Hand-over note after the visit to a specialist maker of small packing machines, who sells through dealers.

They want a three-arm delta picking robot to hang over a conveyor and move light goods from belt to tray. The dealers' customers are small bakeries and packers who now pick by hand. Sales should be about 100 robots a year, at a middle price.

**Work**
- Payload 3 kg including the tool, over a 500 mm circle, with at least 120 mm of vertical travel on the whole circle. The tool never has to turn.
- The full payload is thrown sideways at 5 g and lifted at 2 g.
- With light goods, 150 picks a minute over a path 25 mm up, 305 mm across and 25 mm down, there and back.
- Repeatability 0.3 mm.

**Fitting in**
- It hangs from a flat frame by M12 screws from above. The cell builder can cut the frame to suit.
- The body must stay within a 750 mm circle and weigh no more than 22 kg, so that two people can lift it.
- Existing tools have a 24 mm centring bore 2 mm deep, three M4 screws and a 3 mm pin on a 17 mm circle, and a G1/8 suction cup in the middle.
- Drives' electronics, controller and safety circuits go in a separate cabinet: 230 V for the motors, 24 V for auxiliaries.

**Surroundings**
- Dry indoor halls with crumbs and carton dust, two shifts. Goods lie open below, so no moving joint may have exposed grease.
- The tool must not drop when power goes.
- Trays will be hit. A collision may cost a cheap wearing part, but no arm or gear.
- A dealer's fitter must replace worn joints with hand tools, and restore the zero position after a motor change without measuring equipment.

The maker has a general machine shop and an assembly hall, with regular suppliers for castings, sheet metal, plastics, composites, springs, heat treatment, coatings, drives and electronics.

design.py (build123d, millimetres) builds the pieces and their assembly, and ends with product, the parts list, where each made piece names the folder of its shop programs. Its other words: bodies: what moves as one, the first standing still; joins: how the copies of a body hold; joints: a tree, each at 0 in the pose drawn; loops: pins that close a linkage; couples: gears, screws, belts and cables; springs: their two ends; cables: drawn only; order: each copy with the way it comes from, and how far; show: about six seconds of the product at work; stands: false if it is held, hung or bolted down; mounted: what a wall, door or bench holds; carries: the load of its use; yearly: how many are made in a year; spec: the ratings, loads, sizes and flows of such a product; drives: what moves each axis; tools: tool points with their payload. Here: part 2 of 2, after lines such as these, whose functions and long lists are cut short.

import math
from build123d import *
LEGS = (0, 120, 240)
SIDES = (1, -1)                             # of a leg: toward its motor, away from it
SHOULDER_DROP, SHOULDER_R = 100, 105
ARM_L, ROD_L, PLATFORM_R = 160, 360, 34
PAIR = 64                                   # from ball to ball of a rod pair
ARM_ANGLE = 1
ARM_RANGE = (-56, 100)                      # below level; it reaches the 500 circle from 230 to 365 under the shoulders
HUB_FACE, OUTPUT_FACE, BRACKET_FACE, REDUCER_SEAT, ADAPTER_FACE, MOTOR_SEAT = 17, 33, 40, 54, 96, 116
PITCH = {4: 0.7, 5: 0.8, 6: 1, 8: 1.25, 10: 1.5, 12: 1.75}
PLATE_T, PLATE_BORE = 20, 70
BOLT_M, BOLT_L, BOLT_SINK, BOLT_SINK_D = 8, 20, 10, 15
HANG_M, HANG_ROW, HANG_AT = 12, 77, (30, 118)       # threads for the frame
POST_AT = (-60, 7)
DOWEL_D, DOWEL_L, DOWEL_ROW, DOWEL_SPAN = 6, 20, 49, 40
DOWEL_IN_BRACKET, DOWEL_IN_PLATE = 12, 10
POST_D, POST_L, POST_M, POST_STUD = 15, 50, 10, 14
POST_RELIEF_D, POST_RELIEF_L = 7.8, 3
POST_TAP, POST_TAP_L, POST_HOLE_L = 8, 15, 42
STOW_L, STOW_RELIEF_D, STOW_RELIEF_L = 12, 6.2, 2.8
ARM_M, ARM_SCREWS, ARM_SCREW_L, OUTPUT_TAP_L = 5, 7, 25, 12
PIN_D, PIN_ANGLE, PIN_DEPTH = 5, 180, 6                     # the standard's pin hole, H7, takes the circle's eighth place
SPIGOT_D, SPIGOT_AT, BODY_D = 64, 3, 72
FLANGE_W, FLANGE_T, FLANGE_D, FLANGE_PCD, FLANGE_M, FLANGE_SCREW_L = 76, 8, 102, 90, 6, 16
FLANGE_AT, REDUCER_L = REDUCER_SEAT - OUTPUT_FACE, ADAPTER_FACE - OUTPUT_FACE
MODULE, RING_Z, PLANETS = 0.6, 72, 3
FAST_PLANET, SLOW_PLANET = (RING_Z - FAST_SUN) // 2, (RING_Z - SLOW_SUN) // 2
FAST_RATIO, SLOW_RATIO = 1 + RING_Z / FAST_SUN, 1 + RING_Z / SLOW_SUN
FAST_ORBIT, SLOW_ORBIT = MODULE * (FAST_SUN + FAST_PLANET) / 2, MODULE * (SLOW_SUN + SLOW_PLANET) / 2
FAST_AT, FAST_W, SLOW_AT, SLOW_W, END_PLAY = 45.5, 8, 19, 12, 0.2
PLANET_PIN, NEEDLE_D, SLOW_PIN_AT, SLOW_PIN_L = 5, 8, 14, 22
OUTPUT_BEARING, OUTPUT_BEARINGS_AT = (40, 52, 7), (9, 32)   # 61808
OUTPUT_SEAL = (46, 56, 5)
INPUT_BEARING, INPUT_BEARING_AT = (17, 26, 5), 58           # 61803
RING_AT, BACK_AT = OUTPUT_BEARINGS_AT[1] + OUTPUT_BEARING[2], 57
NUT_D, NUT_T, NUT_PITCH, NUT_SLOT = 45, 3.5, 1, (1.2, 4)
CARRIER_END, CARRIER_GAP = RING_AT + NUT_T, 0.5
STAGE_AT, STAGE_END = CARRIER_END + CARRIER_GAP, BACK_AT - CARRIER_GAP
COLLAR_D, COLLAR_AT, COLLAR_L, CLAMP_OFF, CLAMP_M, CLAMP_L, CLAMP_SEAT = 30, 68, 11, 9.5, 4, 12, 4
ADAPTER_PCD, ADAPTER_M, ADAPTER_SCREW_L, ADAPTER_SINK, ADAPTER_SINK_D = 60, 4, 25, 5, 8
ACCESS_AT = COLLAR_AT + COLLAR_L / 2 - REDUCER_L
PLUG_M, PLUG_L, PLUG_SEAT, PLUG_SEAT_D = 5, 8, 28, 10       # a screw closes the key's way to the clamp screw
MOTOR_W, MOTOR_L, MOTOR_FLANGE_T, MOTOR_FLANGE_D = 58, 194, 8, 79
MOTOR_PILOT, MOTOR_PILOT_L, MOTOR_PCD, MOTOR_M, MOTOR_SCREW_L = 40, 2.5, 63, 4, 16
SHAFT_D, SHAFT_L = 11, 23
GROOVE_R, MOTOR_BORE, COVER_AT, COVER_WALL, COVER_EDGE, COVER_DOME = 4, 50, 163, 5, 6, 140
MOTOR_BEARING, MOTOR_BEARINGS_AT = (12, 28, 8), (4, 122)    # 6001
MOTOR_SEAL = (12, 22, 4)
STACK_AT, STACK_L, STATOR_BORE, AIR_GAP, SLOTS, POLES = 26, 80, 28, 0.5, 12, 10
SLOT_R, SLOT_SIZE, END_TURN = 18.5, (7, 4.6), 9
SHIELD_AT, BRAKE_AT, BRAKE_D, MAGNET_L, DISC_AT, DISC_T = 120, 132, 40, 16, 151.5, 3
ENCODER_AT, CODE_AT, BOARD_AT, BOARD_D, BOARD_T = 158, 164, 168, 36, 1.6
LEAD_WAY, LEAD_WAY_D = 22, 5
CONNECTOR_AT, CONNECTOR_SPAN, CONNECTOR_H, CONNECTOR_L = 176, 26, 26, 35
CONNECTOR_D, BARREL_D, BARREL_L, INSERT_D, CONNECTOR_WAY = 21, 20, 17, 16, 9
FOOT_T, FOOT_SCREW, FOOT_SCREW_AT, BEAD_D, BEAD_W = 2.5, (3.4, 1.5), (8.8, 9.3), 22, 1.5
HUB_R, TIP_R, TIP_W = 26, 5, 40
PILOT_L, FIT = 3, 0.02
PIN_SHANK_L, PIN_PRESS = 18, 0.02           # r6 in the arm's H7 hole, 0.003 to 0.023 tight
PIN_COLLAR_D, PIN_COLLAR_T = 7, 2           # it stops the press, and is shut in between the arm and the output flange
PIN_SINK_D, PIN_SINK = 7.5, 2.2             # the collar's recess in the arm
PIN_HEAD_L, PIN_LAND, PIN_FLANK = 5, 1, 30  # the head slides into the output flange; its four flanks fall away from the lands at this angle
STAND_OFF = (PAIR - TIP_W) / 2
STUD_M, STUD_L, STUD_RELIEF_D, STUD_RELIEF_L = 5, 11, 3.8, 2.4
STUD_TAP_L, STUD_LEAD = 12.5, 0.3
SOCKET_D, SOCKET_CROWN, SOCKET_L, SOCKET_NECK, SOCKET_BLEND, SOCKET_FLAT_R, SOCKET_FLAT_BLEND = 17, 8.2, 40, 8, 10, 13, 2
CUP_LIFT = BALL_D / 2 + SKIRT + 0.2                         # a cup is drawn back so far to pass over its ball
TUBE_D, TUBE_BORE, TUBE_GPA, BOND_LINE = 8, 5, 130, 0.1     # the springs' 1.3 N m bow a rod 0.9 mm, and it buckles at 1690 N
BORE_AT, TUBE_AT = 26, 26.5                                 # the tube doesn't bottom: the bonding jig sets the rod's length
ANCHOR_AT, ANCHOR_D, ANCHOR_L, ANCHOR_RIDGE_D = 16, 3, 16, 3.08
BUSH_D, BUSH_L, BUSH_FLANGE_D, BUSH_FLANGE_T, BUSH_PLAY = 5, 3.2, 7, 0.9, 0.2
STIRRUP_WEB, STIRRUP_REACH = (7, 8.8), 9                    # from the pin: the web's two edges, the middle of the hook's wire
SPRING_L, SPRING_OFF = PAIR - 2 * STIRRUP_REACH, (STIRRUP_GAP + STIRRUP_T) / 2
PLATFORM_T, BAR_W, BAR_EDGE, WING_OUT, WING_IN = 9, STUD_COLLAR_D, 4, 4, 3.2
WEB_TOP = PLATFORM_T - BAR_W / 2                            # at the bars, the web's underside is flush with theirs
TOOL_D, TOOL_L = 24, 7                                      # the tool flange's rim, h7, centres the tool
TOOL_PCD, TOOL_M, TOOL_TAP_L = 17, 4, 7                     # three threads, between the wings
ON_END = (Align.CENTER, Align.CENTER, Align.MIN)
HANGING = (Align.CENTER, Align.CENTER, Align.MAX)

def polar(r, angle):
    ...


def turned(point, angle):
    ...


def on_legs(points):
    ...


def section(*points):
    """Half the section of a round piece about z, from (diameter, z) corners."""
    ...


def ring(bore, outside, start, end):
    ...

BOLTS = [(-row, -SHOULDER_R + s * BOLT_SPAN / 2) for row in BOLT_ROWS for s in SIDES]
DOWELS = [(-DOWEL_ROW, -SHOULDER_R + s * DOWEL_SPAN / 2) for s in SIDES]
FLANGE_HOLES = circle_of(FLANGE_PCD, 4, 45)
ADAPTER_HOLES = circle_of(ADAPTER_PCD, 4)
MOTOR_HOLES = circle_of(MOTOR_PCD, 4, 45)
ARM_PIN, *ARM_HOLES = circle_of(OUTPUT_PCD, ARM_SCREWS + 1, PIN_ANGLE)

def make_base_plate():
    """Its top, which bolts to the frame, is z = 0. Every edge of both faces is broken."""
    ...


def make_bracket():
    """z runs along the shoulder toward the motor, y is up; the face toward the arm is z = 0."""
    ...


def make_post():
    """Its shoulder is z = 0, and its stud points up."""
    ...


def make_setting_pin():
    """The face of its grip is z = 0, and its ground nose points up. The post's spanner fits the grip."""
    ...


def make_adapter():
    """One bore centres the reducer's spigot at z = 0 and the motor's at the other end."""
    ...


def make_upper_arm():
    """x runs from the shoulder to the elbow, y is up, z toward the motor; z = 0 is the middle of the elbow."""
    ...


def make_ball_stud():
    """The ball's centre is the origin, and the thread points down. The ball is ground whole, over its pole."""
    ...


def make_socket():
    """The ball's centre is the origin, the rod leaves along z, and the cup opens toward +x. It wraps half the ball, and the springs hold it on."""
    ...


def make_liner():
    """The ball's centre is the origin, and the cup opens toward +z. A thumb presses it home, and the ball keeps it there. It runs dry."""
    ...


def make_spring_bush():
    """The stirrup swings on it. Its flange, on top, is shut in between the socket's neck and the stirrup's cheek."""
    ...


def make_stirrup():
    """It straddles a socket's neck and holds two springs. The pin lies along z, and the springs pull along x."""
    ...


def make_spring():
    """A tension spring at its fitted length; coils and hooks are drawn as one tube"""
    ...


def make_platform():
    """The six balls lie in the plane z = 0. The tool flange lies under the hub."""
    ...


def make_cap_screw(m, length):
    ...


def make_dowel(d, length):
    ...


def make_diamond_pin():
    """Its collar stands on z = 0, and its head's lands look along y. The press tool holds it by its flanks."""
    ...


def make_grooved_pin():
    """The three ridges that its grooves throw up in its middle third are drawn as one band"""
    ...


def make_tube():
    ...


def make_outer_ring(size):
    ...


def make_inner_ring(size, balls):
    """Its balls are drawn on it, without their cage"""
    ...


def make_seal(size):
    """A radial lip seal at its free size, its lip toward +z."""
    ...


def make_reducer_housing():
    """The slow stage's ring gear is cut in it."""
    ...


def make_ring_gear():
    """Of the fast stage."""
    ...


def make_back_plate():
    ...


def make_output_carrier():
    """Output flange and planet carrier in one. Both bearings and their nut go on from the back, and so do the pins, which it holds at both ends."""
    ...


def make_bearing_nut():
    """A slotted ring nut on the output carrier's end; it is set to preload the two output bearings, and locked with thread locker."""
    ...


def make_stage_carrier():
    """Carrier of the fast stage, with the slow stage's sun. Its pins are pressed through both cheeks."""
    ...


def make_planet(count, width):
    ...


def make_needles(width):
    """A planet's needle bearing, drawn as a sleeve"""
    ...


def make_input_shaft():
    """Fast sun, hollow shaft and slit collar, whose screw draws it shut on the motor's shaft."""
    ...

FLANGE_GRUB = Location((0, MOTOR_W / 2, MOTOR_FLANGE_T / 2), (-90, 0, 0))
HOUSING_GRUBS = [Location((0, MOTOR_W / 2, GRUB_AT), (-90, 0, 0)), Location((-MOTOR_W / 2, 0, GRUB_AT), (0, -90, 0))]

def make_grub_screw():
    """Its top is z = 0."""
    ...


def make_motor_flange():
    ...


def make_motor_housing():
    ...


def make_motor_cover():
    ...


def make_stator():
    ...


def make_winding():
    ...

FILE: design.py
def make_rotor():
    """Shaft, core and magnets."""
    journal, core, shaft = MOTOR_BEARING[0], STATOR_BORE - 2 * AIR_GAP, SHAFT_D - FIT
    front, rear = MOTOR_BEARINGS_AT[0] + MOTOR_BEARING[2], MOTOR_BEARINGS_AT[1]
    with BuildPart() as rotor:
        revolve(section((0, -SHAFT_L), (shaft - 1, -SHAFT_L), (shaft, 0.5 - SHAFT_L), (shaft, -MOTOR_PILOT_L), (journal, -MOTOR_PILOT_L), (journal, front), (journal + 3, front),
                        (journal + 3, STACK_AT), (core, STACK_AT), (core, STACK_AT + STACK_L), (journal + 3, STACK_AT + STACK_L), (journal + 3, rear), (journal, rear),
                        (journal, ENCODER_AT), (journal / 2, ENCODER_AT), (journal / 2, CODE_AT + 1), (0, CODE_AT + 1)), Axis.Z)
        with Locations((0, 0, STACK_AT)), PolarLocations(core / 2, POLES):
            Box(5, 1, STACK_L, align=ON_END, mode=Mode.SUBTRACT)
    return rotor.part


def make_rear_shield():
    outside, end = MOTOR_BEARING[1], MOTOR_BEARINGS_AT[1] + MOTOR_BEARING[2]
    with BuildPart() as shield:
        revolve(section((outside, SHIELD_AT), (MOTOR_BORE, SHIELD_AT), (MOTOR_BORE, BRAKE_AT), (outside - 5, BRAKE_AT), (outside - 5, end), (outside, end)), Axis.Z)
        with Locations((0, LEAD_WAY + LEAD_WAY_D / 2, SHIELD_AT)):
            Box(LEAD_WAY_D, 2 * LEAD_WAY_D, BRAKE_AT, align=ON_END, mode=Mode.SUBTRACT)
    return shield.part


def make_brake():
    """Magnet body with its springs, armature and end plate; 24 V draws the armature off the disc."""
    bore, gap = MOTOR_BEARING[0] + 4, 0.1
    with BuildPart() as brake:
        revolve(ring(bore, BRAKE_D, BRAKE_AT, BRAKE_AT + MAGNET_L), Axis.Z)
        revolve(ring(bore + 5, BRAKE_D - 9, BRAKE_AT + 4, BRAKE_AT + MAGNET_L), Axis.Z, mode=Mode.SUBTRACT)
        revolve(ring(bore, BRAKE_D, BRAKE_AT + MAGNET_L + 0.3, DISC_AT - gap), Axis.Z)
        revolve(ring(bore, BRAKE_D, DISC_AT + DISC_T + gap, ENCODER_AT), Axis.Z)
        with Locations((0, 0, BRAKE_AT)), PolarLocations(BRAKE_D / 2 - 2, 3, 30):
            Cylinder(1.5, ENCODER_AT - BRAKE_AT, align=ON_END)
    return brake.part


def make_brake_coil():
    with BuildPart() as coil:
        revolve(ring(MOTOR_BEARING[0] + 9, BRAKE_D - 9, BRAKE_AT + 4, BRAKE_AT + MAGNET_L - 1), Axis.Z)
    return coil.part


def make_brake_disc():
    with BuildPart() as disc:
        revolve(ring(MOTOR_BEARING[0], BRAKE_D - 8, DISC_AT, DISC_AT + DISC_T), Axis.Z)
    return disc.part


def make_encoder_body():
    with BuildPart() as body:
        revolve(section((BOARD_D / 2, ENCODER_AT), (BOARD_D, ENCODER_AT), (BOARD_D, BOARD_AT), (BOARD_D - 4, BOARD_AT), (BOARD_D - 4, ENCODER_AT + 2),
                        (BOARD_D / 2, ENCODER_AT + 2)), Axis.Z)
    return body.part


def make_code_disc():
    journal = MOTOR_BEARING[0]
    with BuildPart() as disc:
        revolve(section((journal / 2, ENCODER_AT), (journal, ENCODER_AT), (journal, CODE_AT), (BOARD_D - 6, CODE_AT), (BOARD_D - 6, CODE_AT + 1), (journal / 2, CODE_AT + 1)), Axis.Z)
    return disc.part


def make_encoder_board():
    """With its reading head, its chips and the lead's socket."""
    with BuildPart() as board:
        revolve(ring(0, BOARD_D, BOARD_AT, BOARD_AT + BOARD_T), Axis.Z)
        with Locations((0, -11, BOARD_AT)):
            Box(7, 5, 2, align=HANGING)
        with Locations((6, 2, BOARD_AT + BOARD_T), (4, -9, BOARD_AT + BOARD_T)):
            Box(7, 7, 1.2, align=ON_END)
        with Locations((-CONNECTOR_SPAN / 2 + 3, 0, BOARD_AT + BOARD_T)):
            Box(5, 10, 4, align=ON_END)
    return board.part


def make_connector():
    """An angled socket on the motor's tail. Its foot is y = 0, and its mouth looks along -z."""
    mitre = Plane((0, CONNECTOR_H, 0), z_dir=(0, 1, -1))
    with BuildPart(mode=Mode.PRIVATE) as upright:
        Cylinder(CONNECTOR_D / 2, 2 * CONNECTOR_H, align=ON_END, rotation=(-90, 0, 0))
        split(bisect_by=mitre, keep=Keep.BOTTOM)
    with BuildPart() as shell:
        with Locations((0, CONNECTOR_H, BARREL_L - CONNECTOR_L)):
            Cylinder(CONNECTOR_D / 2, CONNECTOR_L, align=ON_END)
            Cylinder(BARREL_D / 2, BARREL_L, align=HANGING)
            Cylinder(BEAD_D / 2, BEAD_W, align=ON_END)
        split(bisect_by=mitre)
        add(upright.part)
        with BuildSketch(Plane.YZ):
            Polygon((0, 0), (0, -CONNECTOR_D / 2), (CONNECTOR_H / 3, BARREL_L - CONNECTOR_L + 1), (CONNECTOR_H, BARREL_L - CONNECTOR_L + 1), (CONNECTOR_H, 0), align=None)
        extrude(amount=CONNECTOR_D / 2 - 0.5, both=True)
        with BuildSketch(Plane.XZ):
            RectangleRounded(CONNECTOR_D + 1, CONNECTOR_D + 2, 3)
        extrude(amount=-FOOT_T)
        with Locations(*[Location((s * FOOT_SCREW_AT[0], FOOT_T, FOOT_SCREW_AT[1]), (-90, 0, 0)) for s in SIDES]):
            Cylinder(FOOT_SCREW[0] / 2, FOOT_SCREW[1], align=ON_END)       # the heads of the foot's screws are drawn on it
        with Locations((0, CONNECTOR_H, -CONNECTOR_L)):
            Cylinder(INSERT_D / 2, BARREL_L, align=ON_END, mode=Mode.SUBTRACT)
            Cylinder(CONNECTOR_WAY * 0.7, CONNECTOR_L + CONNECTOR_WAY / 2 + 1, align=ON_END, mode=Mode.SUBTRACT)
        Cylinder(CONNECTOR_WAY / 2, CONNECTOR_H, align=ON_END, rotation=(-90, 0, 0), mode=Mode.SUBTRACT)
    return shell.part


def make_insert(pins, pin_d):
    """A connector's insulator with its pins and its key; its back is z = 0."""
    with BuildPart() as insert:
        Cylinder(INSERT_D / 2, BARREL_L - 1, align=HANGING)
        with Locations((0, 0, -BARREL_L / 2)):
            Cylinder(INSERT_D / 2 - 0.8, BARREL_L, align=HANGING, mode=Mode.SUBTRACT)
            with PolarLocations(INSERT_D * 0.27, pins):
                Cylinder(pin_d / 2, BARREL_L / 3, align=HANGING)
            with Locations((0, INSERT_D / 2 - 1, 0)):
                Box(2, 1.4, BARREL_L / 2 - 1, align=HANGING)
    return insert.part


# ======== Kinematics and places

ELBOW_R = SHOULDER_R + polar(ARM_L, ARM_ANGLE)[0]
PLATFORM_Z = BAR_W / 2 + TOOL_L             # the tool face is z = 0
ELBOW_Z = PLATFORM_Z + math.sqrt(ROD_L ** 2 - (ELBOW_R - PLATFORM_R) ** 2)
SHOULDER_Z = ELBOW_Z + polar(ARM_L, ARM_ANGLE)[1]
TOP = SHOULDER_Z + SHOULDER_DROP


def shoulder(leg, along=0, turn=0):
    """On a shoulder's axis: x outward, y up, z toward the motor."""
    return Rot(0, 0, leg) * Plane((-along, -SHOULDER_R, SHOULDER_Z), x_dir=(0, -1, 0), z_dir=(-1, 0, 0)).location * Rot(0, 0, turn)


def arm_at(leg, along=0):
    return shoulder(leg, along, -ARM_ANGLE)


def reducer_at(leg, along=0, turn=0):
    return shoulder(leg, OUTPUT_FACE + along, turn)


def motor_at(leg, along=0):
    return shoulder(leg, MOTOR_SEAT + along)


def connector_at(leg, side):
    return motor_at(leg, CONNECTOR_AT) * Pos(side * CONNECTOR_SPAN / 2, MOTOR_W / 2)


def planet_at(leg, k, along, orbit, count, carrier):
    return reducer_at(leg, along, carrier + 360 * k / PLANETS) * Pos(orbit, 0) * Rot(0, 0, -carrier * RING_Z / count)


def slow_planet_at(leg, k):
    return planet_at(leg, k, SLOW_AT, SLOW_ORBIT, SLOW_PLANET, -ARM_ANGLE)


def fast_planet_at(leg, k):
    return planet_at(leg, k, FAST_AT, FAST_ORBIT, FAST_PLANET, -ARM_ANGLE * SLOW_RATIO)


def ball(leg, side, end):
    """The centre of a rod's ball: end 0 at the elbow, 1 at the platform."""
    r, z = ((ELBOW_R, ELBOW_Z), (PLATFORM_R, PLATFORM_Z))[end]
    return Vector(-side * PAIR / 2, -r, z).rotate(Axis.Z, leg)


def outward(leg, side):
    return Vector(-side, 0, 0).rotate(Axis.Z, leg)


def stud_at(leg, side, end):
    return Plane(ball(leg, side, end), x_dir=Vector(0, 1, 0).rotate(Axis.Z, leg), z_dir=outward(leg, side)).location


def socket_at(leg, side, end):
    return Plane(ball(leg, side, end), x_dir=-outward(leg, side), z_dir=ball(leg, side, 1 - end) - ball(leg, side, end)).location


def anchor_at(leg, side, end, face, off):
    return socket_at(leg, side, end) * Location((0, 0, ANCHOR_AT), (-90 * face, 0, 0)) * Pos(0, 0, off)


def stirrup_at(leg, side, end):
    return socket_at(leg, side, end) * Location((0, 0, ANCHOR_AT), (-90, 0, 0))


def spring_at(leg, end, face):
    return socket_at(leg, 1, end) * Location((STIRRUP_REACH, face * SPRING_OFF, ANCHOR_AT), (0, 90, 0)) * Rot(0, 0, 90)


ENDS = (0, 1)
RODS = [(leg, side) for leg in LEGS for side in SIDES]
BALLS = [(leg, side, end) for leg, side in RODS for end in ENDS]
SPRINGS = [(leg, end, face) for leg in LEGS for end in ENDS for face in SIDES]
ORBITS = [(leg, k) for leg in LEGS for k in range(PLANETS)]

if __name__ == "__main__":
    base_plate, bracket, post, adapter, upper_arm, platform = make_base_plate(), make_bracket(), make_post(), make_adapter(), make_upper_arm(), make_platform()
    ball_stud, socket, liner, tube, setting_pin = make_ball_stud(), make_socket(), make_liner(), make_tube(), make_setting_pin()
    spring_bush, stirrup, spring = make_spring_bush(), make_stirrup(), make_spring()
    bracket_screw, reducer_screw = make_cap_screw(BOLT_M, BOLT_L), make_cap_screw(FLANGE_M, FLANGE_SCREW_L)
    adapter_screw, motor_screw = make_cap_screw(ADAPTER_M, ADAPTER_SCREW_L), make_cap_screw(MOTOR_M, MOTOR_SCREW_L)
    arm_screw, clamp_screw, plug = make_cap_screw(ARM_M, ARM_SCREW_L), make_cap_screw(CLAMP_M, CLAMP_L), make_cap_screw(PLUG_M, PLUG_L)
    bracket_dowel, arm_dowel, anchor_pin = make_dowel(DOWEL_D, DOWEL_L), make_diamond_pin(), make_grooved_pin()
    reducer_housing, ring_gear, back_plate, output_seal = make_reducer_housing(), make_ring_gear(), make_back_plate(), make_seal(OUTPUT_SEAL)
    output_carrier, stage_carrier, input_shaft = make_output_carrier(), make_stage_carrier(), make_input_shaft()
    slow_planet, fast_planet = make_planet(SLOW_PLANET, SLOW_W), make_planet(FAST_PLANET, FAST_W)
    slow_pin, fast_pin, bearing_nut = make_dowel(PLANET_PIN, SLOW_PIN_L), make_dowel(PLANET_PIN, STAGE_END - STAGE_AT), make_bearing_nut()
    slow_needles, fast_needles = make_needles(SLOW_W), make_needles(FAST_W)
    output_outer, output_inner = make_outer_ring(OUTPUT_BEARING), make_inner_ring(OUTPUT_BEARING, 18)
    input_outer, input_inner = make_outer_ring(INPUT_BEARING), make_inner_ring(INPUT_BEARING, 12)
    motor_outer, motor_inner = make_outer_ring(MOTOR_BEARING), make_inner_ring(MOTOR_BEARING, 8)
    motor_flange, motor_housing, motor_cover, motor_seal = make_motor_flange(), make_motor_housing(), make_motor_cover(), make_seal(MOTOR_SEAL)
    stator, winding, rotor, rear_shield = make_stator(), make_winding(), make_rotor(), make_rear_shield()
    brake, brake_coil, brake_disc = make_brake(), make_brake_coil(), make_brake_disc()
    encoder_body, code_disc, encoder_board = make_encoder_body(), make_code_disc(), make_encoder_board()
    connector, power_insert, signal_insert, grub_screw = make_connector(), make_insert(6, 2), make_insert(10, 1), make_grub_screw()
    in_barrel = Pos(0, CONNECTOR_H, BARREL_L - CONNECTOR_L)
    assembly = Compound(children=[
        Pos(0, 0, TOP) * base_plate,  # Base plate-1
        *[shoulder(leg, BRACKET_FACE) * bracket for leg in LEGS],  # Bracket
        *[Pos(*p, TOP - PLATE_T - DOWEL_IN_BRACKET) * bracket_dowel for p in on_legs(DOWELS)],  # Bracket dowel
        *[Pos(*p, TOP - BOLT_SINK) * bracket_screw for p in on_legs(BOLTS)],  # Bracket screw
        *[Rot(0, 0, leg) * Pos(*POST_AT, TOP - PLATE_T) * post for leg in LEGS],  # Zeroing post
        Pos(*POST_AT, TOP - PLATE_T - POST_L) * setting_pin,  # Setting pin-1
        *[reducer_at(leg) * reducer_housing for leg in LEGS],  # Reducer housing
        *[reducer_at(leg) * ring_gear for leg in LEGS],  # Ring gear
        *[reducer_at(leg) * back_plate for leg in LEGS],  # Reducer back plate
        *[reducer_at(leg, SPIGOT_AT) * output_seal for leg in LEGS],  # Output seal
        *[reducer_at(leg, z) * output_outer for leg in LEGS for z in OUTPUT_BEARINGS_AT],  # Output bearing outer ring
        *[reducer_at(leg, z) * output_inner for leg in LEGS for z in OUTPUT_BEARINGS_AT],  # Output bearing inner ring
        *[reducer_at(leg, INPUT_BEARING_AT) * input_outer for leg in LEGS],  # Input bearing outer ring
        *[reducer_at(leg, INPUT_BEARING_AT) * input_inner for leg in LEGS],  # Input bearing inner ring
        *[arm_at(leg, OUTPUT_FACE) * output_carrier for leg in LEGS],  # Output carrier
        *[arm_at(leg, OUTPUT_FACE) * bearing_nut for leg in LEGS],  # Bearing nut
        *[slow_planet_at(*orbit) * Pos(0, 0, SLOW_PIN_AT - SLOW_AT) * slow_pin for orbit in ORBITS],  # Slow planet pin
        *[slow_planet_at(*orbit) * slow_planet for orbit in ORBITS],  # Slow planet
        *[slow_planet_at(*orbit) * slow_needles for orbit in ORBITS],  # Slow needle bearing
        *[reducer_at(leg, 0, -ARM_ANGLE * SLOW_RATIO) * stage_carrier for leg in LEGS],  # Stage carrier
        *[fast_planet_at(*orbit) * Pos(0, 0, STAGE_AT - FAST_AT) * fast_pin for orbit in ORBITS],  # Fast planet pin
        *[fast_planet_at(*orbit) * fast_planet for orbit in ORBITS],  # Fast planet
        *[fast_planet_at(*orbit) * fast_needles for orbit in ORBITS],  # Fast needle bearing
        *[reducer_at(leg) * input_shaft for leg in LEGS],  # Input shaft
        *[shoulder(leg, ADAPTER_FACE + ACCESS_AT) * Location((CLAMP_OFF, -CLAMP_SEAT, 0), (90, 0, 0)) * clamp_screw for leg in LEGS],  # Clamp screw
        *[shoulder(leg, REDUCER_SEAT + FLANGE_T) * Pos(p) * reducer_screw for leg in LEGS for p in FLANGE_HOLES],  # Reducer screw
        *[shoulder(leg, ADAPTER_FACE) * adapter for leg in LEGS],  # Motor adapter
        *[shoulder(leg, MOTOR_SEAT - ADAPTER_SINK) * Pos(p) * adapter_screw for leg in LEGS for p in ADAPTER_HOLES],  # Adapter screw
        *[shoulder(leg, ADAPTER_FACE + ACCESS_AT) * Location((CLAMP_OFF, -PLUG_SEAT, 0), (90, 0, 0)) * plug for leg in LEGS],  # Access plug
        *[motor_at(leg) * motor_flange for leg in LEGS],  # Motor flange
        *[motor_at(leg) * motor_housing for leg in LEGS],  # Motor housing
        *[motor_at(leg) * motor_cover for leg in LEGS],  # Motor cover
        *[motor_at(leg) * place * grub_screw for leg in LEGS for place in (FLANGE_GRUB, *HOUSING_GRUBS)],  # Motor set screw
        *[motor_at(leg, -MOTOR_PILOT_L + 0.5) * motor_seal for leg in LEGS],  # Motor seal
        *[motor_at(leg) * stator for leg in LEGS],  # Motor stator
        *[motor_at(leg) * winding for leg in LEGS],  # Motor winding
        *[motor_at(leg) * rotor for leg in LEGS],  # Motor rotor
        *[motor_at(leg, z) * motor_outer for leg in LEGS for z in MOTOR_BEARINGS_AT],  # Motor bearing outer ring
        *[motor_at(leg, z) * motor_inner for leg in LEGS for z in MOTOR_BEARINGS_AT],  # Motor bearing inner ring
        *[motor_at(leg) * rear_shield for leg in LEGS],  # Motor rear shield
        *[motor_at(leg) * brake for leg in LEGS],  # Brake
        *[motor_at(leg) * brake_coil for leg in LEGS],  # Brake coil
        *[motor_at(leg) * brake_disc for leg in LEGS],  # Brake disc
        *[motor_at(leg) * encoder_body for leg in LEGS],  # Encoder body
        *[motor_at(leg) * code_disc for leg in LEGS],  # Encoder disc
        *[motor_at(leg) * encoder_board for leg in LEGS],  # Encoder board
        *[connector_at(leg, side) * connector for leg, side in RODS],  # Connector
        *[connector_at(leg, 1) * in_barrel * power_insert for leg in LEGS],  # Power insert
        *[connector_at(leg, -1) * in_barrel * signal_insert for leg in LEGS],  # Signal insert
        *[motor_at(leg, MOTOR_FLANGE_T) * Pos(p) * motor_screw for leg in LEGS for p in MOTOR_HOLES],  # Motor screw
        *[arm_at(leg) * upper_arm for leg in LEGS],  # Upper arm
        *[arm_at(leg, OUTPUT_FACE - PIN_SINK) * Pos(ARM_PIN) * arm_dowel for leg in LEGS],  # Arm dowel
        *[arm_at(leg, HUB_FACE) * Location(p, (180, 0, 0)) * arm_screw for leg in LEGS for p in ARM_HOLES],  # Arm screw
        *[stud_at(*joint) * ball_stud for joint in BALLS],  # Ball stud
        *[socket_at(leg, side, 0) * Pos(0, 0, TUBE_AT) * tube for leg, side in RODS],  # Rod tube
        *[socket_at(*joint) * socket for joint in BALLS],  # Socket
        *[socket_at(*joint) * Rot(0, 90, 0) * liner for joint in BALLS],  # Liner
        *[anchor_at(*joint, 1, -ANCHOR_L / 2) * anchor_pin for joint in BALLS],  # Anchor pin
        *[anchor_at(*joint, -face, -SOCKET_NECK / 2 - BUSH_L) * spring_bush for joint in BALLS for face in SIDES],  # Spring bush
        *[stirrup_at(*joint) * stirrup for joint in BALLS],  # Stirrup
        *[spring_at(*place) * spring for place in SPRINGS],  # Spring
        Pos(0, 0, PLATFORM_Z) * platform,  # Platform-1
    ])


# ======== The product

REDUCER = "planetary reducer, flange output ISO 9409-1-31.5-7-M5, 64 mm frame with square mounting flange, two stages, 20:1, 3 arcmin, 40 N m rated, 72 N m peak, 6000 rpm in at most"
MOTOR = "servo motor 230 V 400 W 3000 rpm 1.27 N m, 5000 rpm at most, 58 mm frame, IP65, with 24 V brake, thermal protector and 17-bit absolute encoder"
WHITE, BLACK, ANODISED, STEEL = "#e4ebf7 paint", "#0c0c0e paint", "black anodised", "steel"


def copies(name, count, k=0):
    """The k-th set of so many copies of a piece."""
    return [f"{name}-{k * count + i + 1}" for i in range(count)]


def of_leg(k, counts):
    return [copy for name, count in counts.items() for copy in copies(name, count, k)]


def male(m, start, end):
    return {"male": True, "d": m, "pitch": PITCH[m], "from": [0, 0, start], "to": [0, 0, end]}


def female(m, start, end):
    return {"male": False, "d": m, "pitch": PITCH[m], "from": list(start), "to": list(end)}


def nut_thread(outside):
    return {"male": outside, "d": OUTPUT_BEARING[0], "pitch": NUT_PITCH, "from": [0, 0, CARRIER_END], "to": [0, 0, RING_AT]}


def made(folder, material, finish, **more):
    return {"folder": folder, "material": material, "finish": finish, **more}


def part_of(unit, material, finish, grams, **more):
    return {"bought": unit, "material": material, "finish": finish, "grams": grams, **more}


def spot(place, *point):
    return [round(v, 4) for v in (place * Pos(*point)).position] if point else [round(v, 4) for v in place.position]


def way(place, *direction):
    return [round(v, 6) for v in (place * Pos(*direction)).position - place.position]


def swing(x, y, drop):
    """The three shoulders' angles, from the drawn pose, that put the platform at x, y, so far below the shoulders."""
    angles = {}
    for k, leg in enumerate(LEGS):
        across, inward = turned((x, y), -leg)
        out = PLATFORM_R - SHOULDER_R - inward
        reach = math.hypot(out, drop)
        lift = math.acos((ARM_L ** 2 + reach ** 2 - ROD_L ** 2 + across ** 2) / (2 * ARM_L * reach))
        angles[f"shoulder {k + 1}"] = round(math.degrees(math.atan2(drop, out) - lift) - ARM_ANGLE, 1)
    return angles


pieces = {
    "Base plate": made("base_plate", "aluminium 6061-T6", WHITE, threads=[female(POST_M, (*p, -PLATE_T), (*p, 0)) for p in on_legs([POST_AT])]),
    "Bracket": made("bracket", "aluminium 6061-T6", WHITE),
    "Zeroing post": made("zeroing_post", "aluminium 6061-T6", "aluminium",
                         threads=[male(POST_M, POST_STUD, POST_RELIEF_L), female(POST_TAP, (0, 0, -POST_L), (0, 0, POST_TAP_L - POST_L))]),
    "Setting pin": made("setting_pin", "stainless steel 420", "stainless steel", threads=[male(POST_TAP, STOW_L, STOW_RELIEF_L)]),
    "Motor adapter": made("motor_adapter", "aluminium 6061-T6", "#e6e8ea paint"),
    "Upper arm": made("upper_arm", "aluminium 7075-T6", ANODISED,
                      threads=[female(STUD_M, (ARM_L, 0, s * TIP_W / 2), (ARM_L, 0, s * (TIP_W / 2 - STUD_TAP_L))) for s in SIDES]),
    "Platform": made("platform", "aluminium 7075-T6", ANODISED,
                     threads=[female(STUD_M, *[(*turned((s * x, -PLATFORM_R), leg), 0) for x in (TIP_W / 2, TIP_W / 2 - STUD_TAP_L)]) for leg, s in RODS]),
    "Ball stud": made("ball_stud", "stainless steel 420", "stainless steel", threads=[male(STUD_M, -STAND_OFF - STUD_L, -STAND_OFF - STUD_RELIEF_L)]),
    "Socket": made("socket", "aluminium 6061-T6", ANODISED),
    "Liner": made("liner", "acetal (POM)", "#ebe8b8 plastic"),     # the PTFE-filled bearing grade
    "Spring bush": made("spring_bush", "acetal (POM)", "white plastic"),
    "Stirrup": made("stirrup", "stainless steel 304", "stainless steel"),
    "Spring": made("spring", "spring steel", "zinc steel"),
    "Rod tube": {"bought": f"pultruded carbon fibre tube {TUBE_D} x {TUBE_BORE} x {ROD_L - 2 * TUBE_AT}, {TUBE_GPA} GPa", "material": "carbon fibre", "finish": "black plastic", "grams": 14.6},
    "Bracket screw": {"bought": f"ISO4762 M{BOLT_M}x{BOLT_L}", "finish": "zinc steel"},
    "Reducer screw": {"bought": f"ISO4762 M{FLANGE_M}x{FLANGE_SCREW_L}", "finish": "zinc steel"},
    "Adapter screw": {"bought": f"ISO4762 M{ADAPTER_M}x{ADAPTER_SCREW_L}", "finish": "zinc steel"},
    "Motor screw": {"bought": f"ISO4762 M{MOTOR_M}x{MOTOR_SCREW_L}", "finish": "zinc steel"},
    "Clamp screw": {"bought": f"ISO4762 M{CLAMP_M}x{CLAMP_L}", "finish": "zinc steel"},
    "Arm screw": {"bought": f"ISO4762 M{ARM_M}x{ARM_SCREW_L}", "finish": "zinc steel"},
    "Access plug": {"bought": f"ISO4762 M{PLUG_M}x{PLUG_L}", "finish": "zinc steel"},
    "Bracket dowel": {"bought": f"ISO2338 {DOWEL_D}x{DOWEL_L}"},
    "Arm dowel": {"bought": f"shouldered diamond locating pin, hardened and ground, shank {PIN_D} r6 x {PIN_SHANK_L}, collar {PIN_COLLAR_D} x {PIN_COLLAR_T}, head {PIN_D - FIT} x {PIN_HEAD_L}",
                  "material": STEEL, "finish": STEEL, "grams": 3.8},
    "Anchor pin": {"bought": f"centre-grooved pin ISO 8742 {ANCHOR_D} x {ANCHOR_L}", "material": "stainless steel", "finish": "stainless steel", "grams": 0.9},
    "Reducer housing": part_of(REDUCER, STEEL, "#e6e8ea paint", 970, threads=[female(ADAPTER_M, (*p, REDUCER_L), (*p, REDUCER_L - OUTPUT_TAP_L)) for p in ADAPTER_HOLES]),
    "Ring gear": part_of(REDUCER, STEEL, STEEL, 65),
    "Reducer back plate": part_of(REDUCER, "aluminium", "aluminium", 31),
    "Output seal": part_of(REDUCER, "rubber NBR", "black rubber", 4),
    "Output bearing outer ring": part_of(REDUCER, STEEL, STEEL, 16),
    "Output bearing inner ring": part_of(REDUCER, STEEL, STEEL, 17),
    "Input bearing outer ring": part_of(REDUCER, STEEL, STEEL, 4),
    "Input bearing inner ring": part_of(REDUCER, STEEL, STEEL, 4),
    "Output carrier": part_of(REDUCER, STEEL, STEEL, 310, threads=[nut_thread(True)] + [female(ARM_M, (*p, 0), (*p, OUTPUT_TAP_L)) for p in ARM_HOLES]),
    "Bearing nut": part_of(REDUCER, STEEL, STEEL, 9, threads=[nut_thread(False)]),
    "Slow planet pin": part_of(REDUCER, STEEL, STEEL, 3.4),
    "Fast planet pin": part_of(REDUCER, STEEL, STEEL, 2),
    "Slow planet": part_of(REDUCER, STEEL, STEEL, 10),
    "Slow needle bearing": part_of(REDUCER, STEEL, "brass", 2),
    "Stage carrier": part_of(REDUCER, STEEL, STEEL, 90),
    "Fast planet": part_of(REDUCER, STEEL, STEEL, 10),
    "Fast needle bearing": part_of(REDUCER, STEEL, "brass", 1.5),
    "Input shaft": part_of(REDUCER, STEEL, STEEL, 65, threads=[female(CLAMP_M, *[(CLAMP_OFF, y, REDUCER_L + ACCESS_AT) for y in (0.5, CLAMP_L - 2)])]),
    "Motor flange": part_of(MOTOR, "aluminium", BLACK, 80),
    "Motor housing": part_of(MOTOR, "aluminium", BLACK, 390),
    "Motor cover": part_of(MOTOR, "aluminium", BLACK, 115),
    "Motor set screw": part_of(MOTOR, STEEL, "zinc steel", 0.1),
    "Motor seal": part_of(MOTOR, "rubber NBR", "black rubber", 1),
    "Motor stator": part_of(MOTOR, "electrical steel", "blackened steel", 590),
    "Motor winding": part_of(MOTOR, "copper", "copper", 240),
    "Motor rotor": part_of(MOTOR, STEEL, STEEL, 440),
    "Motor bearing outer ring": part_of(MOTOR, STEEL, STEEL, 11),

    "Motor bearing inner ring": part_of(MOTOR, STEEL, STEEL, 10),
    "Motor rear shield": part_of(MOTOR, "aluminium", "aluminium", 44),
    "Brake": part_of(MOTOR, STEEL, "zinc steel", 145),
    "Brake coil": part_of(MOTOR, "copper", "copper", 25),
    "Brake disc": part_of(MOTOR, "friction lining", "brown plastic", 5),
    "Encoder body": part_of(MOTOR, "aluminium", "aluminium", 9),
    "Encoder disc": part_of(MOTOR, "glass", "chrome", 3),
    "Encoder board": part_of(MOTOR, "FR4", "green plastic", 5),
    "Connector": part_of(MOTOR, "zinc", "#d4d8de paint", 95),
    "Power insert": part_of(MOTOR, "PA6", "#6b7075 plastic", 4),
    "Signal insert": part_of(MOTOR, "PA6", "#6b7075 plastic", 3),
}
PER_LEG = {"Output bearing outer ring": 2, "Output bearing inner ring": 2, "Motor bearing outer ring": 2, "Motor bearing inner ring": 2, "Connector": 2, "Motor set screw": 1 + len(HOUSING_GRUBS),
           **{f"{speed} {name}": PLANETS for speed in ("Slow", "Fast") for name in ("planet", "needle bearing", "planet pin")}}
REDUCER_PARTS, MOTOR_PARTS = ({name: PER_LEG.get(name, 1) for name, piece in pieces.items() if piece.get("bought") == unit} for unit in (REDUCER, MOTOR))

# Every screw, stud and post is fitted with medium thread locker; the setting pin is only nipped up. The brackets' dowels are m6 in H7.
bodies, joins, joints, loops, couples, drives, springs, cables, order = {"base": ["Base plate-1"]}, [], [], [], [], [], [], [], [{"put": ["Base plate-1"]}]
UP, DOWN = [0, 0, 1], [0, 0, -1]


def put(names, source, travel):
    return {"put": names, "from": source, "travel": travel}


def group(name, steps):
    return {"group": name, "steps": steps}


def rod_name(leg, side):
    return f"rod {LEGS.index(leg) + 1}{'a' if side > 0 else 'b'}"


def at_ball(name, *joint):
    return f"{name}-{BALLS.index(joint) + 1}"


# The cabinet is a unit of its own; its cables end at the six connectors, and none passes a joint.
#   Motor rail, 3 x 230 V from the axis's servo drive, 2.6 A rated, 7.8 A peak: power connector (U, V, W, earth; 1 mm2) to winding and frame.
#   Brake rail, 24 V 0.35 A from the cabinet's supply through the drive's brake output: power connector (two pins; 0.35 mm2) to the coil.
#   Encoder rail, 5 V 0.15 A from the drive, its 3.6 V backup cell and the RS-485 pair: signal connector to the encoder board, which also reports the winding's thermal protector.
#   Each drive has its own breaker and overload trip. Earth reaches the plate from each motor's frame through the unpainted seats, and the cell's frame through the hanging screws.
#   The stop button and the guard switches, on two channels in the cabinet, cut the drives' torque and the brake rail.
def leads(leg):
    """The motor's own leads to winding, brake and encoder; each bundle of cores is drawn as one cable"""
    top, back, x = MOTOR_W / 2 + CONNECTOR_H, CONNECTOR_AT + BARREL_L - CONNECTOR_L, CONNECTOR_SPAN / 2
    along, down = (0, 0, -1), (0, -1, 0)
    routes = [
        (3, "orange", [((x - 1.5, top, back), (0, 0, 1)), ((x - 1.5, top - 14, CONNECTOR_AT), down), ((x - 1.5, 27, CONNECTOR_AT), down), ((8, 19.5, CONNECTOR_AT - 7), (-0.5, 0, -1)),
                       ((0, LEAD_WAY, ENCODER_AT - 8), along), ((0, LEAD_WAY, SHIELD_AT), along), ((0, LEAD_WAY - 1, STACK_AT + STACK_L + END_TURN), along)]),
        (2, "red", [((x + 1.5, top, back), (0, 0, 1)), ((x + 1.5, top - 14, CONNECTOR_AT), down), ((x + 1.5, 24, CONNECTOR_AT), down), ((x + 3, 15, CONNECTOR_AT - 8), along),
                    ((x + 3, 15, DISC_AT), along), ((x + 1.2, 14.2, BRAKE_AT + MAGNET_L / 2), (-1, -1, -2))]),
        (3, "grey", [((-x, top, back), (0, 0, 1)), ((-x, top - 14, CONNECTOR_AT), down), ((-x, 22, CONNECTOR_AT), down), ((3 - x, 5, BOARD_AT + BOARD_T + 2), down)])]
    place = motor_at(leg)
    return [{"d": d, "finish": f"{colour} plastic", "through": [["base", spot(place, *p), way(place, *v)] for p, v in route]} for d, colour, route in routes]


for k, leg in enumerate(LEGS):
    n, axis, to_motor, to_arm = k + 1, way(shoulder(leg), 0, 0, -1), way(shoulder(leg), 0, 0, 1), way(shoulder(leg), 0, 0, -1)
    arm, stage, spindle, joint = f"arm {n}", f"stage carrier {n}", f"rotor {n}", f"shoulder {n}"
    studs = [at_ball("Ball stud", leg, side, 0) for side in SIDES]
    bodies[arm] = of_leg(k, {"Upper arm": 1, "Output carrier": 1, "Bearing nut": 1, "Slow planet pin": PLANETS, "Output bearing inner ring": 2, "Arm dowel": 1, "Arm screw": ARM_SCREWS}) + studs
    bodies[stage] = of_leg(k, {"Stage carrier": 1, "Fast planet pin": PLANETS})
    bodies[spindle] = of_leg(k, {"Motor rotor": 1, "Motor bearing inner ring": 2, "Brake disc": 1, "Encoder disc": 1, "Input shaft": 1, "Input bearing inner ring": 1, "Clamp screw": 1})
    joints += [{"name": joint, "type": "hinge", "on": "base", "moves": arm, "at": spot(reducer_at(leg, SLOW_AT)), "axis": axis, "range": [a - ARM_ANGLE for a in ARM_RANGE]},
               {"name": stage, "type": "hinge", "on": "base", "moves": stage, "at": spot(reducer_at(leg, FAST_AT)), "axis": axis},
               {"name": spindle, "type": "hinge", "on": "base", "moves": spindle, "at": spot(motor_at(leg, MOTOR_BEARINGS_AT[0])), "axis": axis}]
    couples += [{"follows": stage, "drive": joint, "ratio": SLOW_RATIO, "between": [f"Stage carrier-{n}", f"Output carrier-{n}"], "unit": True},
                {"follows": spindle, "drive": stage, "ratio": FAST_RATIO, "between": [f"Input shaft-{n}", f"Stage carrier-{n}"], "unit": True}]
    for speed, place, count, carrier, drive, held_by in (("Slow", slow_planet_at, SLOW_PLANET, arm, joint, "Output carrier"), ("Fast", fast_planet_at, FAST_PLANET, stage, stage, "Stage carrier")):
        for i in range(PLANETS):
            number = k * PLANETS + i + 1
            planet = f"{speed.lower()} planet {number}"
            bodies[planet] = [f"{speed} planet-{number}", f"{speed} needle bearing-{number}"]
            joints.append({"name": planet, "type": "hinge", "on": carrier, "moves": planet, "at": spot(place(leg, i), 0, 0, FAST_W / 2), "axis": axis})
            couples.append({"follows": planet, "drive": drive, "ratio": -RING_Z / count, "between": [f"{speed} planet-{number}", f"{held_by}-{n}"], "unit": True})
    # 1.27 N m rated, 3.8 N m peak and 5000 rpm at most, through 20:1 at 94 %. A 25-305-25 cycle in 0.3 s asks for 20 N m and 1400 degrees a second.
    # The servo drive's torque limit is set to 55 N m, within the reducer's 72 N m peak, and trips the robot when the platform is blocked
    drives.append({"joint": joint, "by": [f"Motor stator-{n}", f"Motor rotor-{n}"], "rated": 23.8, "peak": 71, "speed": 1500, "brake": True})
    joins += [[dowel, f"Bracket-{n}", "press"] for dowel in copies("Bracket dowel", 2, k)]
    joins += [[f"Arm dowel-{n}", f"Upper arm-{n}", "press"], [f"Input shaft-{n}", f"Motor rotor-{n}", "clamp"]]
    cables += leads(leg)
    below = way(shoulder(leg), 0, -1, 0)
    order += [
        group(f"drive {n}", [
            {"put": [f"Bracket-{n}"]}, put(copies("Bracket dowel", 2, k), UP, 25),
            put(of_leg(k, REDUCER_PARTS), to_motor, 80), put(copies("Reducer screw", 4, k), to_motor, 60), put([f"Clamp screw-{n}"], below, 25),
            put([f"Motor adapter-{n}"], to_motor, 30), put(copies("Adapter screw", 4, k), to_motor, 35),
            put(of_leg(k, MOTOR_PARTS), to_motor, 40),
            *[{"put": [screw], "path": [way(shoulder(leg), 0, 0, MOTOR_SCREW_L + 2), way(shoulder(leg), x, y, 0)]} for screw, (x, y) in zip(copies("Motor screw", 4, k), MOTOR_HOLES)],
            put([f"Access plug-{n}"], below, 20)]),
        put([f"@drive {n}"], DOWN, 30), put(copies("Bracket screw", 4, k), UP, 40),
        group(arm, [{"put": [f"Upper arm-{n}"]}, put([f"Arm dowel-{n}"], to_motor, PIN_SHANK_L + 5), put(studs[:1], to_motor, 20), put(studs[1:], to_arm, 20)])]
order += [put(copies("Zeroing post", len(LEGS)), DOWN, 25), put(["Setting pin-1"], DOWN, POST_HOLE_L)]

bodies["platform"] = ["Platform-1"] + [at_ball("Ball stud", leg, side, 1) for leg, side in RODS]
order.append(group("platform", [{"put": ["Platform-1"]}] + [put([at_ball("Ball stud", leg, side, 1)], list(outward(leg, side)), 12) for leg, side in RODS]))
for k, (leg, side) in enumerate(RODS):
    rod, steps = rod_name(leg, side), [{"put": [f"Rod tube-{k + 1}"]}]
    bodies[rod] = of_leg(k, {"Rod tube": 1, "Socket": 2, "Liner": 2, "Anchor pin": 2, "Spring bush": 4})
    for end in ENDS:
        place, (cup, lining, pin, yoke) = socket_at(leg, side, end), (at_ball(name, leg, side, end) for name in ("Socket", "Liner", "Anchor pin", "Stirrup"))
        bushes = copies("Spring bush", 2, BALLS.index((leg, side, end)))
        joins += [[f"Rod tube-{k + 1}", cup, "glue"], [lining, cup, "press"], [pin, cup, "press"]]
        order.append(group(yoke.lower(), [{"put": [yoke]}, *[put([bush], way(place, 0, -face, 0), BUSH_L) for bush, face in zip(bushes, SIDES)]]))
        steps += [put([cup], way(place, 0, 0, -1), 20), put([lining], way(place, 1, 0, 0), 10), put([f"@{yoke.lower()}"], way(place, 1, 0, 0), 12), put([pin], way(place, 0, 1, 0), 20)]
    along = list(outward(leg, side))
    joints.append({"name": f"elbow {rod[4:]}", "type": "ball", "on": f"arm {LEGS.index(leg) + 1}", "moves": rod, "at": list(ball(leg, side, 0)), "axis": along})
    if k:
        loops.append({"between": [rod, "platform"], "type": "ball", "at": list(ball(leg, side, 1))})
    else:
        joints.append({"name": "wrist", "type": "ball", "on": rod, "moves": "platform", "at": list(ball(leg, side, 1)), "axis": along})
    order.append(group(rod, steps))
# A pair's balls and pins form a parallelogram, so each pair of springs keeps its length; its pull holds the sockets on and keeps the rods from spinning.
for k, (leg, end) in enumerate((leg, end) for leg in LEGS for end in ENDS):
    unit, yokes, coils = f"spring pair {k + 1}", [at_ball("Stirrup", leg, side, end) for side in SIDES], copies("Spring", 2, k)
    bodies[unit], pin = yokes + coils, way(stirrup_at(leg, 1, end), 0, 0, 1)
    joints.append({"name": unit, "type": "hinge", "on": rod_name(leg, 1), "moves": unit, "at": spot(stirrup_at(leg, 1, end)), "axis": pin})
    loops.append({"between": [unit, rod_name(leg, -1)], "at": spot(stirrup_at(leg, -1, end), 0, 0, SPRING_OFF), "axis": pin})
    for coil, face in zip(coils, SIDES):
        place = spring_at(leg, end, face)
        springs.append({"copy": coil, "from": [unit, spot(place)], "to": [unit, spot(place, 0, 0, SPRING_L)]})


def spread(rods):
    """These rods, drawn back against their springs until the cups clear the balls."""
    return {copy: list(outward(leg, side) * CUP_LIFT) for leg, side in rods
            for copy in bodies[rod_name(leg, side)] + [at_ball("Stirrup", leg, side, end) for end in ENDS]}


# A pair of rods gets its four springs while it lies on the bench, where they are slack. It is spread to take the arm's balls, and from then on holds itself.
# The arm goes onto its reducer with the pair hanging from it, and the platform is sprung in between the three pairs last.
for k, leg in enumerate(LEGS):
    n, to_arm = k + 1, way(shoulder(leg), 0, 0, -1)
    hooking = [put([coil], way(spring_at(leg, end, face), face, 0, 0), 10) for end in ENDS for coil, face in zip(copies("Spring", 2, 2 * k + end), SIDES)]
    order += [
        group(f"leg {n}", [{"put": [f"@{rod_name(leg, 1)}"]}, put([f"@{rod_name(leg, -1)}"], list(outward(leg, -1)), 10), *hooking,
                           {**put([f"@arm {n}"], way(socket_at(leg, 1, 0), 0, 0, -1), 30), "aside": spread([(leg, side) for side in SIDES])}]),
        put([f"@leg {n}"], to_arm, 20), put(copies("Arm screw", ARM_SCREWS, k), to_arm, 35)]
order.append({**put(["@platform"], DOWN, 30), "aside": spread(RODS)})

PICK = SHOULDER_Z - PLATFORM_Z              # below the shoulders
TRAVEL = PICK - 40
PATH = [(-170, -60, TRAVEL), (-170, -60, PICK), (-170, -60, TRAVEL), (0, 0, TRAVEL), (200, 60, TRAVEL), (200, 60, PICK), (200, 60, TRAVEL),
        (60, -190, TRAVEL), (60, -190, PICK), (60, -190, TRAVEL), (0, 0, TRAVEL), (-40, 210, TRAVEL), (-40, 210, PICK), (-40, 210, TRAVEL), (0, 0, PICK)]

product = {
    "name": "Three-arm delta picking robot", "yearly": 100,
    "pieces": pieces, "bodies": bodies, "joins": joins, "joints": joints, "loops": loops, "couples": couples, "drives": drives,
    "springs": springs, "cables": cables, "order": order,
    "tools": [{"on": "Platform-1", "at": [0, 0, 0], "payload_kg": 3}],
    "carries": [{"on": ["Platform-1"], "newtons": 30}],
    "show": [{"move": swing(*point), "seconds": 0.4} for point in PATH],
    "stands": False, "mounted": ["Base plate-1"],
    # Loads: the full payload lifted at 2 g, and thrown sideways at 5 g.
    # A blocked tool flange puts up to 410 N on a rod as drawn before the torque limit trips, 690 to 830 N at the edge of the work space, and 1030 N at its top rim.
    # Studs, sockets, tubes and platform bear that; a liner, which is a wear part, beds in at its rim, and a test has to show that its skirt keeps the ball.
    # A blow that spreads a pair with 80 to 130 N takes its cups off the balls, and so spares arms and gears.
    # Vacuum passes straight through the platform; the cup and its hose come with the cell.
    "spec": {"grams": 18000, "mates": [["Platform-1", "G1/8"], ["Platform-1", f"PCD {TOOL_PCD}"], ["Base plate-1", f"M{HANG_M}"]],
             "flows": [{"of": "air", "bar": 0.8, "in": [0, 0, 1], "out": [0, 0, PLATFORM_Z + WEB_TOP - 1], "bore": 4}],
             "loads": [{"on": "Platform-1", "newtons": 90, "way": DOWN, "at": [0, 0, 0]}, {"on": "Platform-1", "newtons": 150, "way": [1, 0, 0], "at": [0, 0, 0]}]},
}
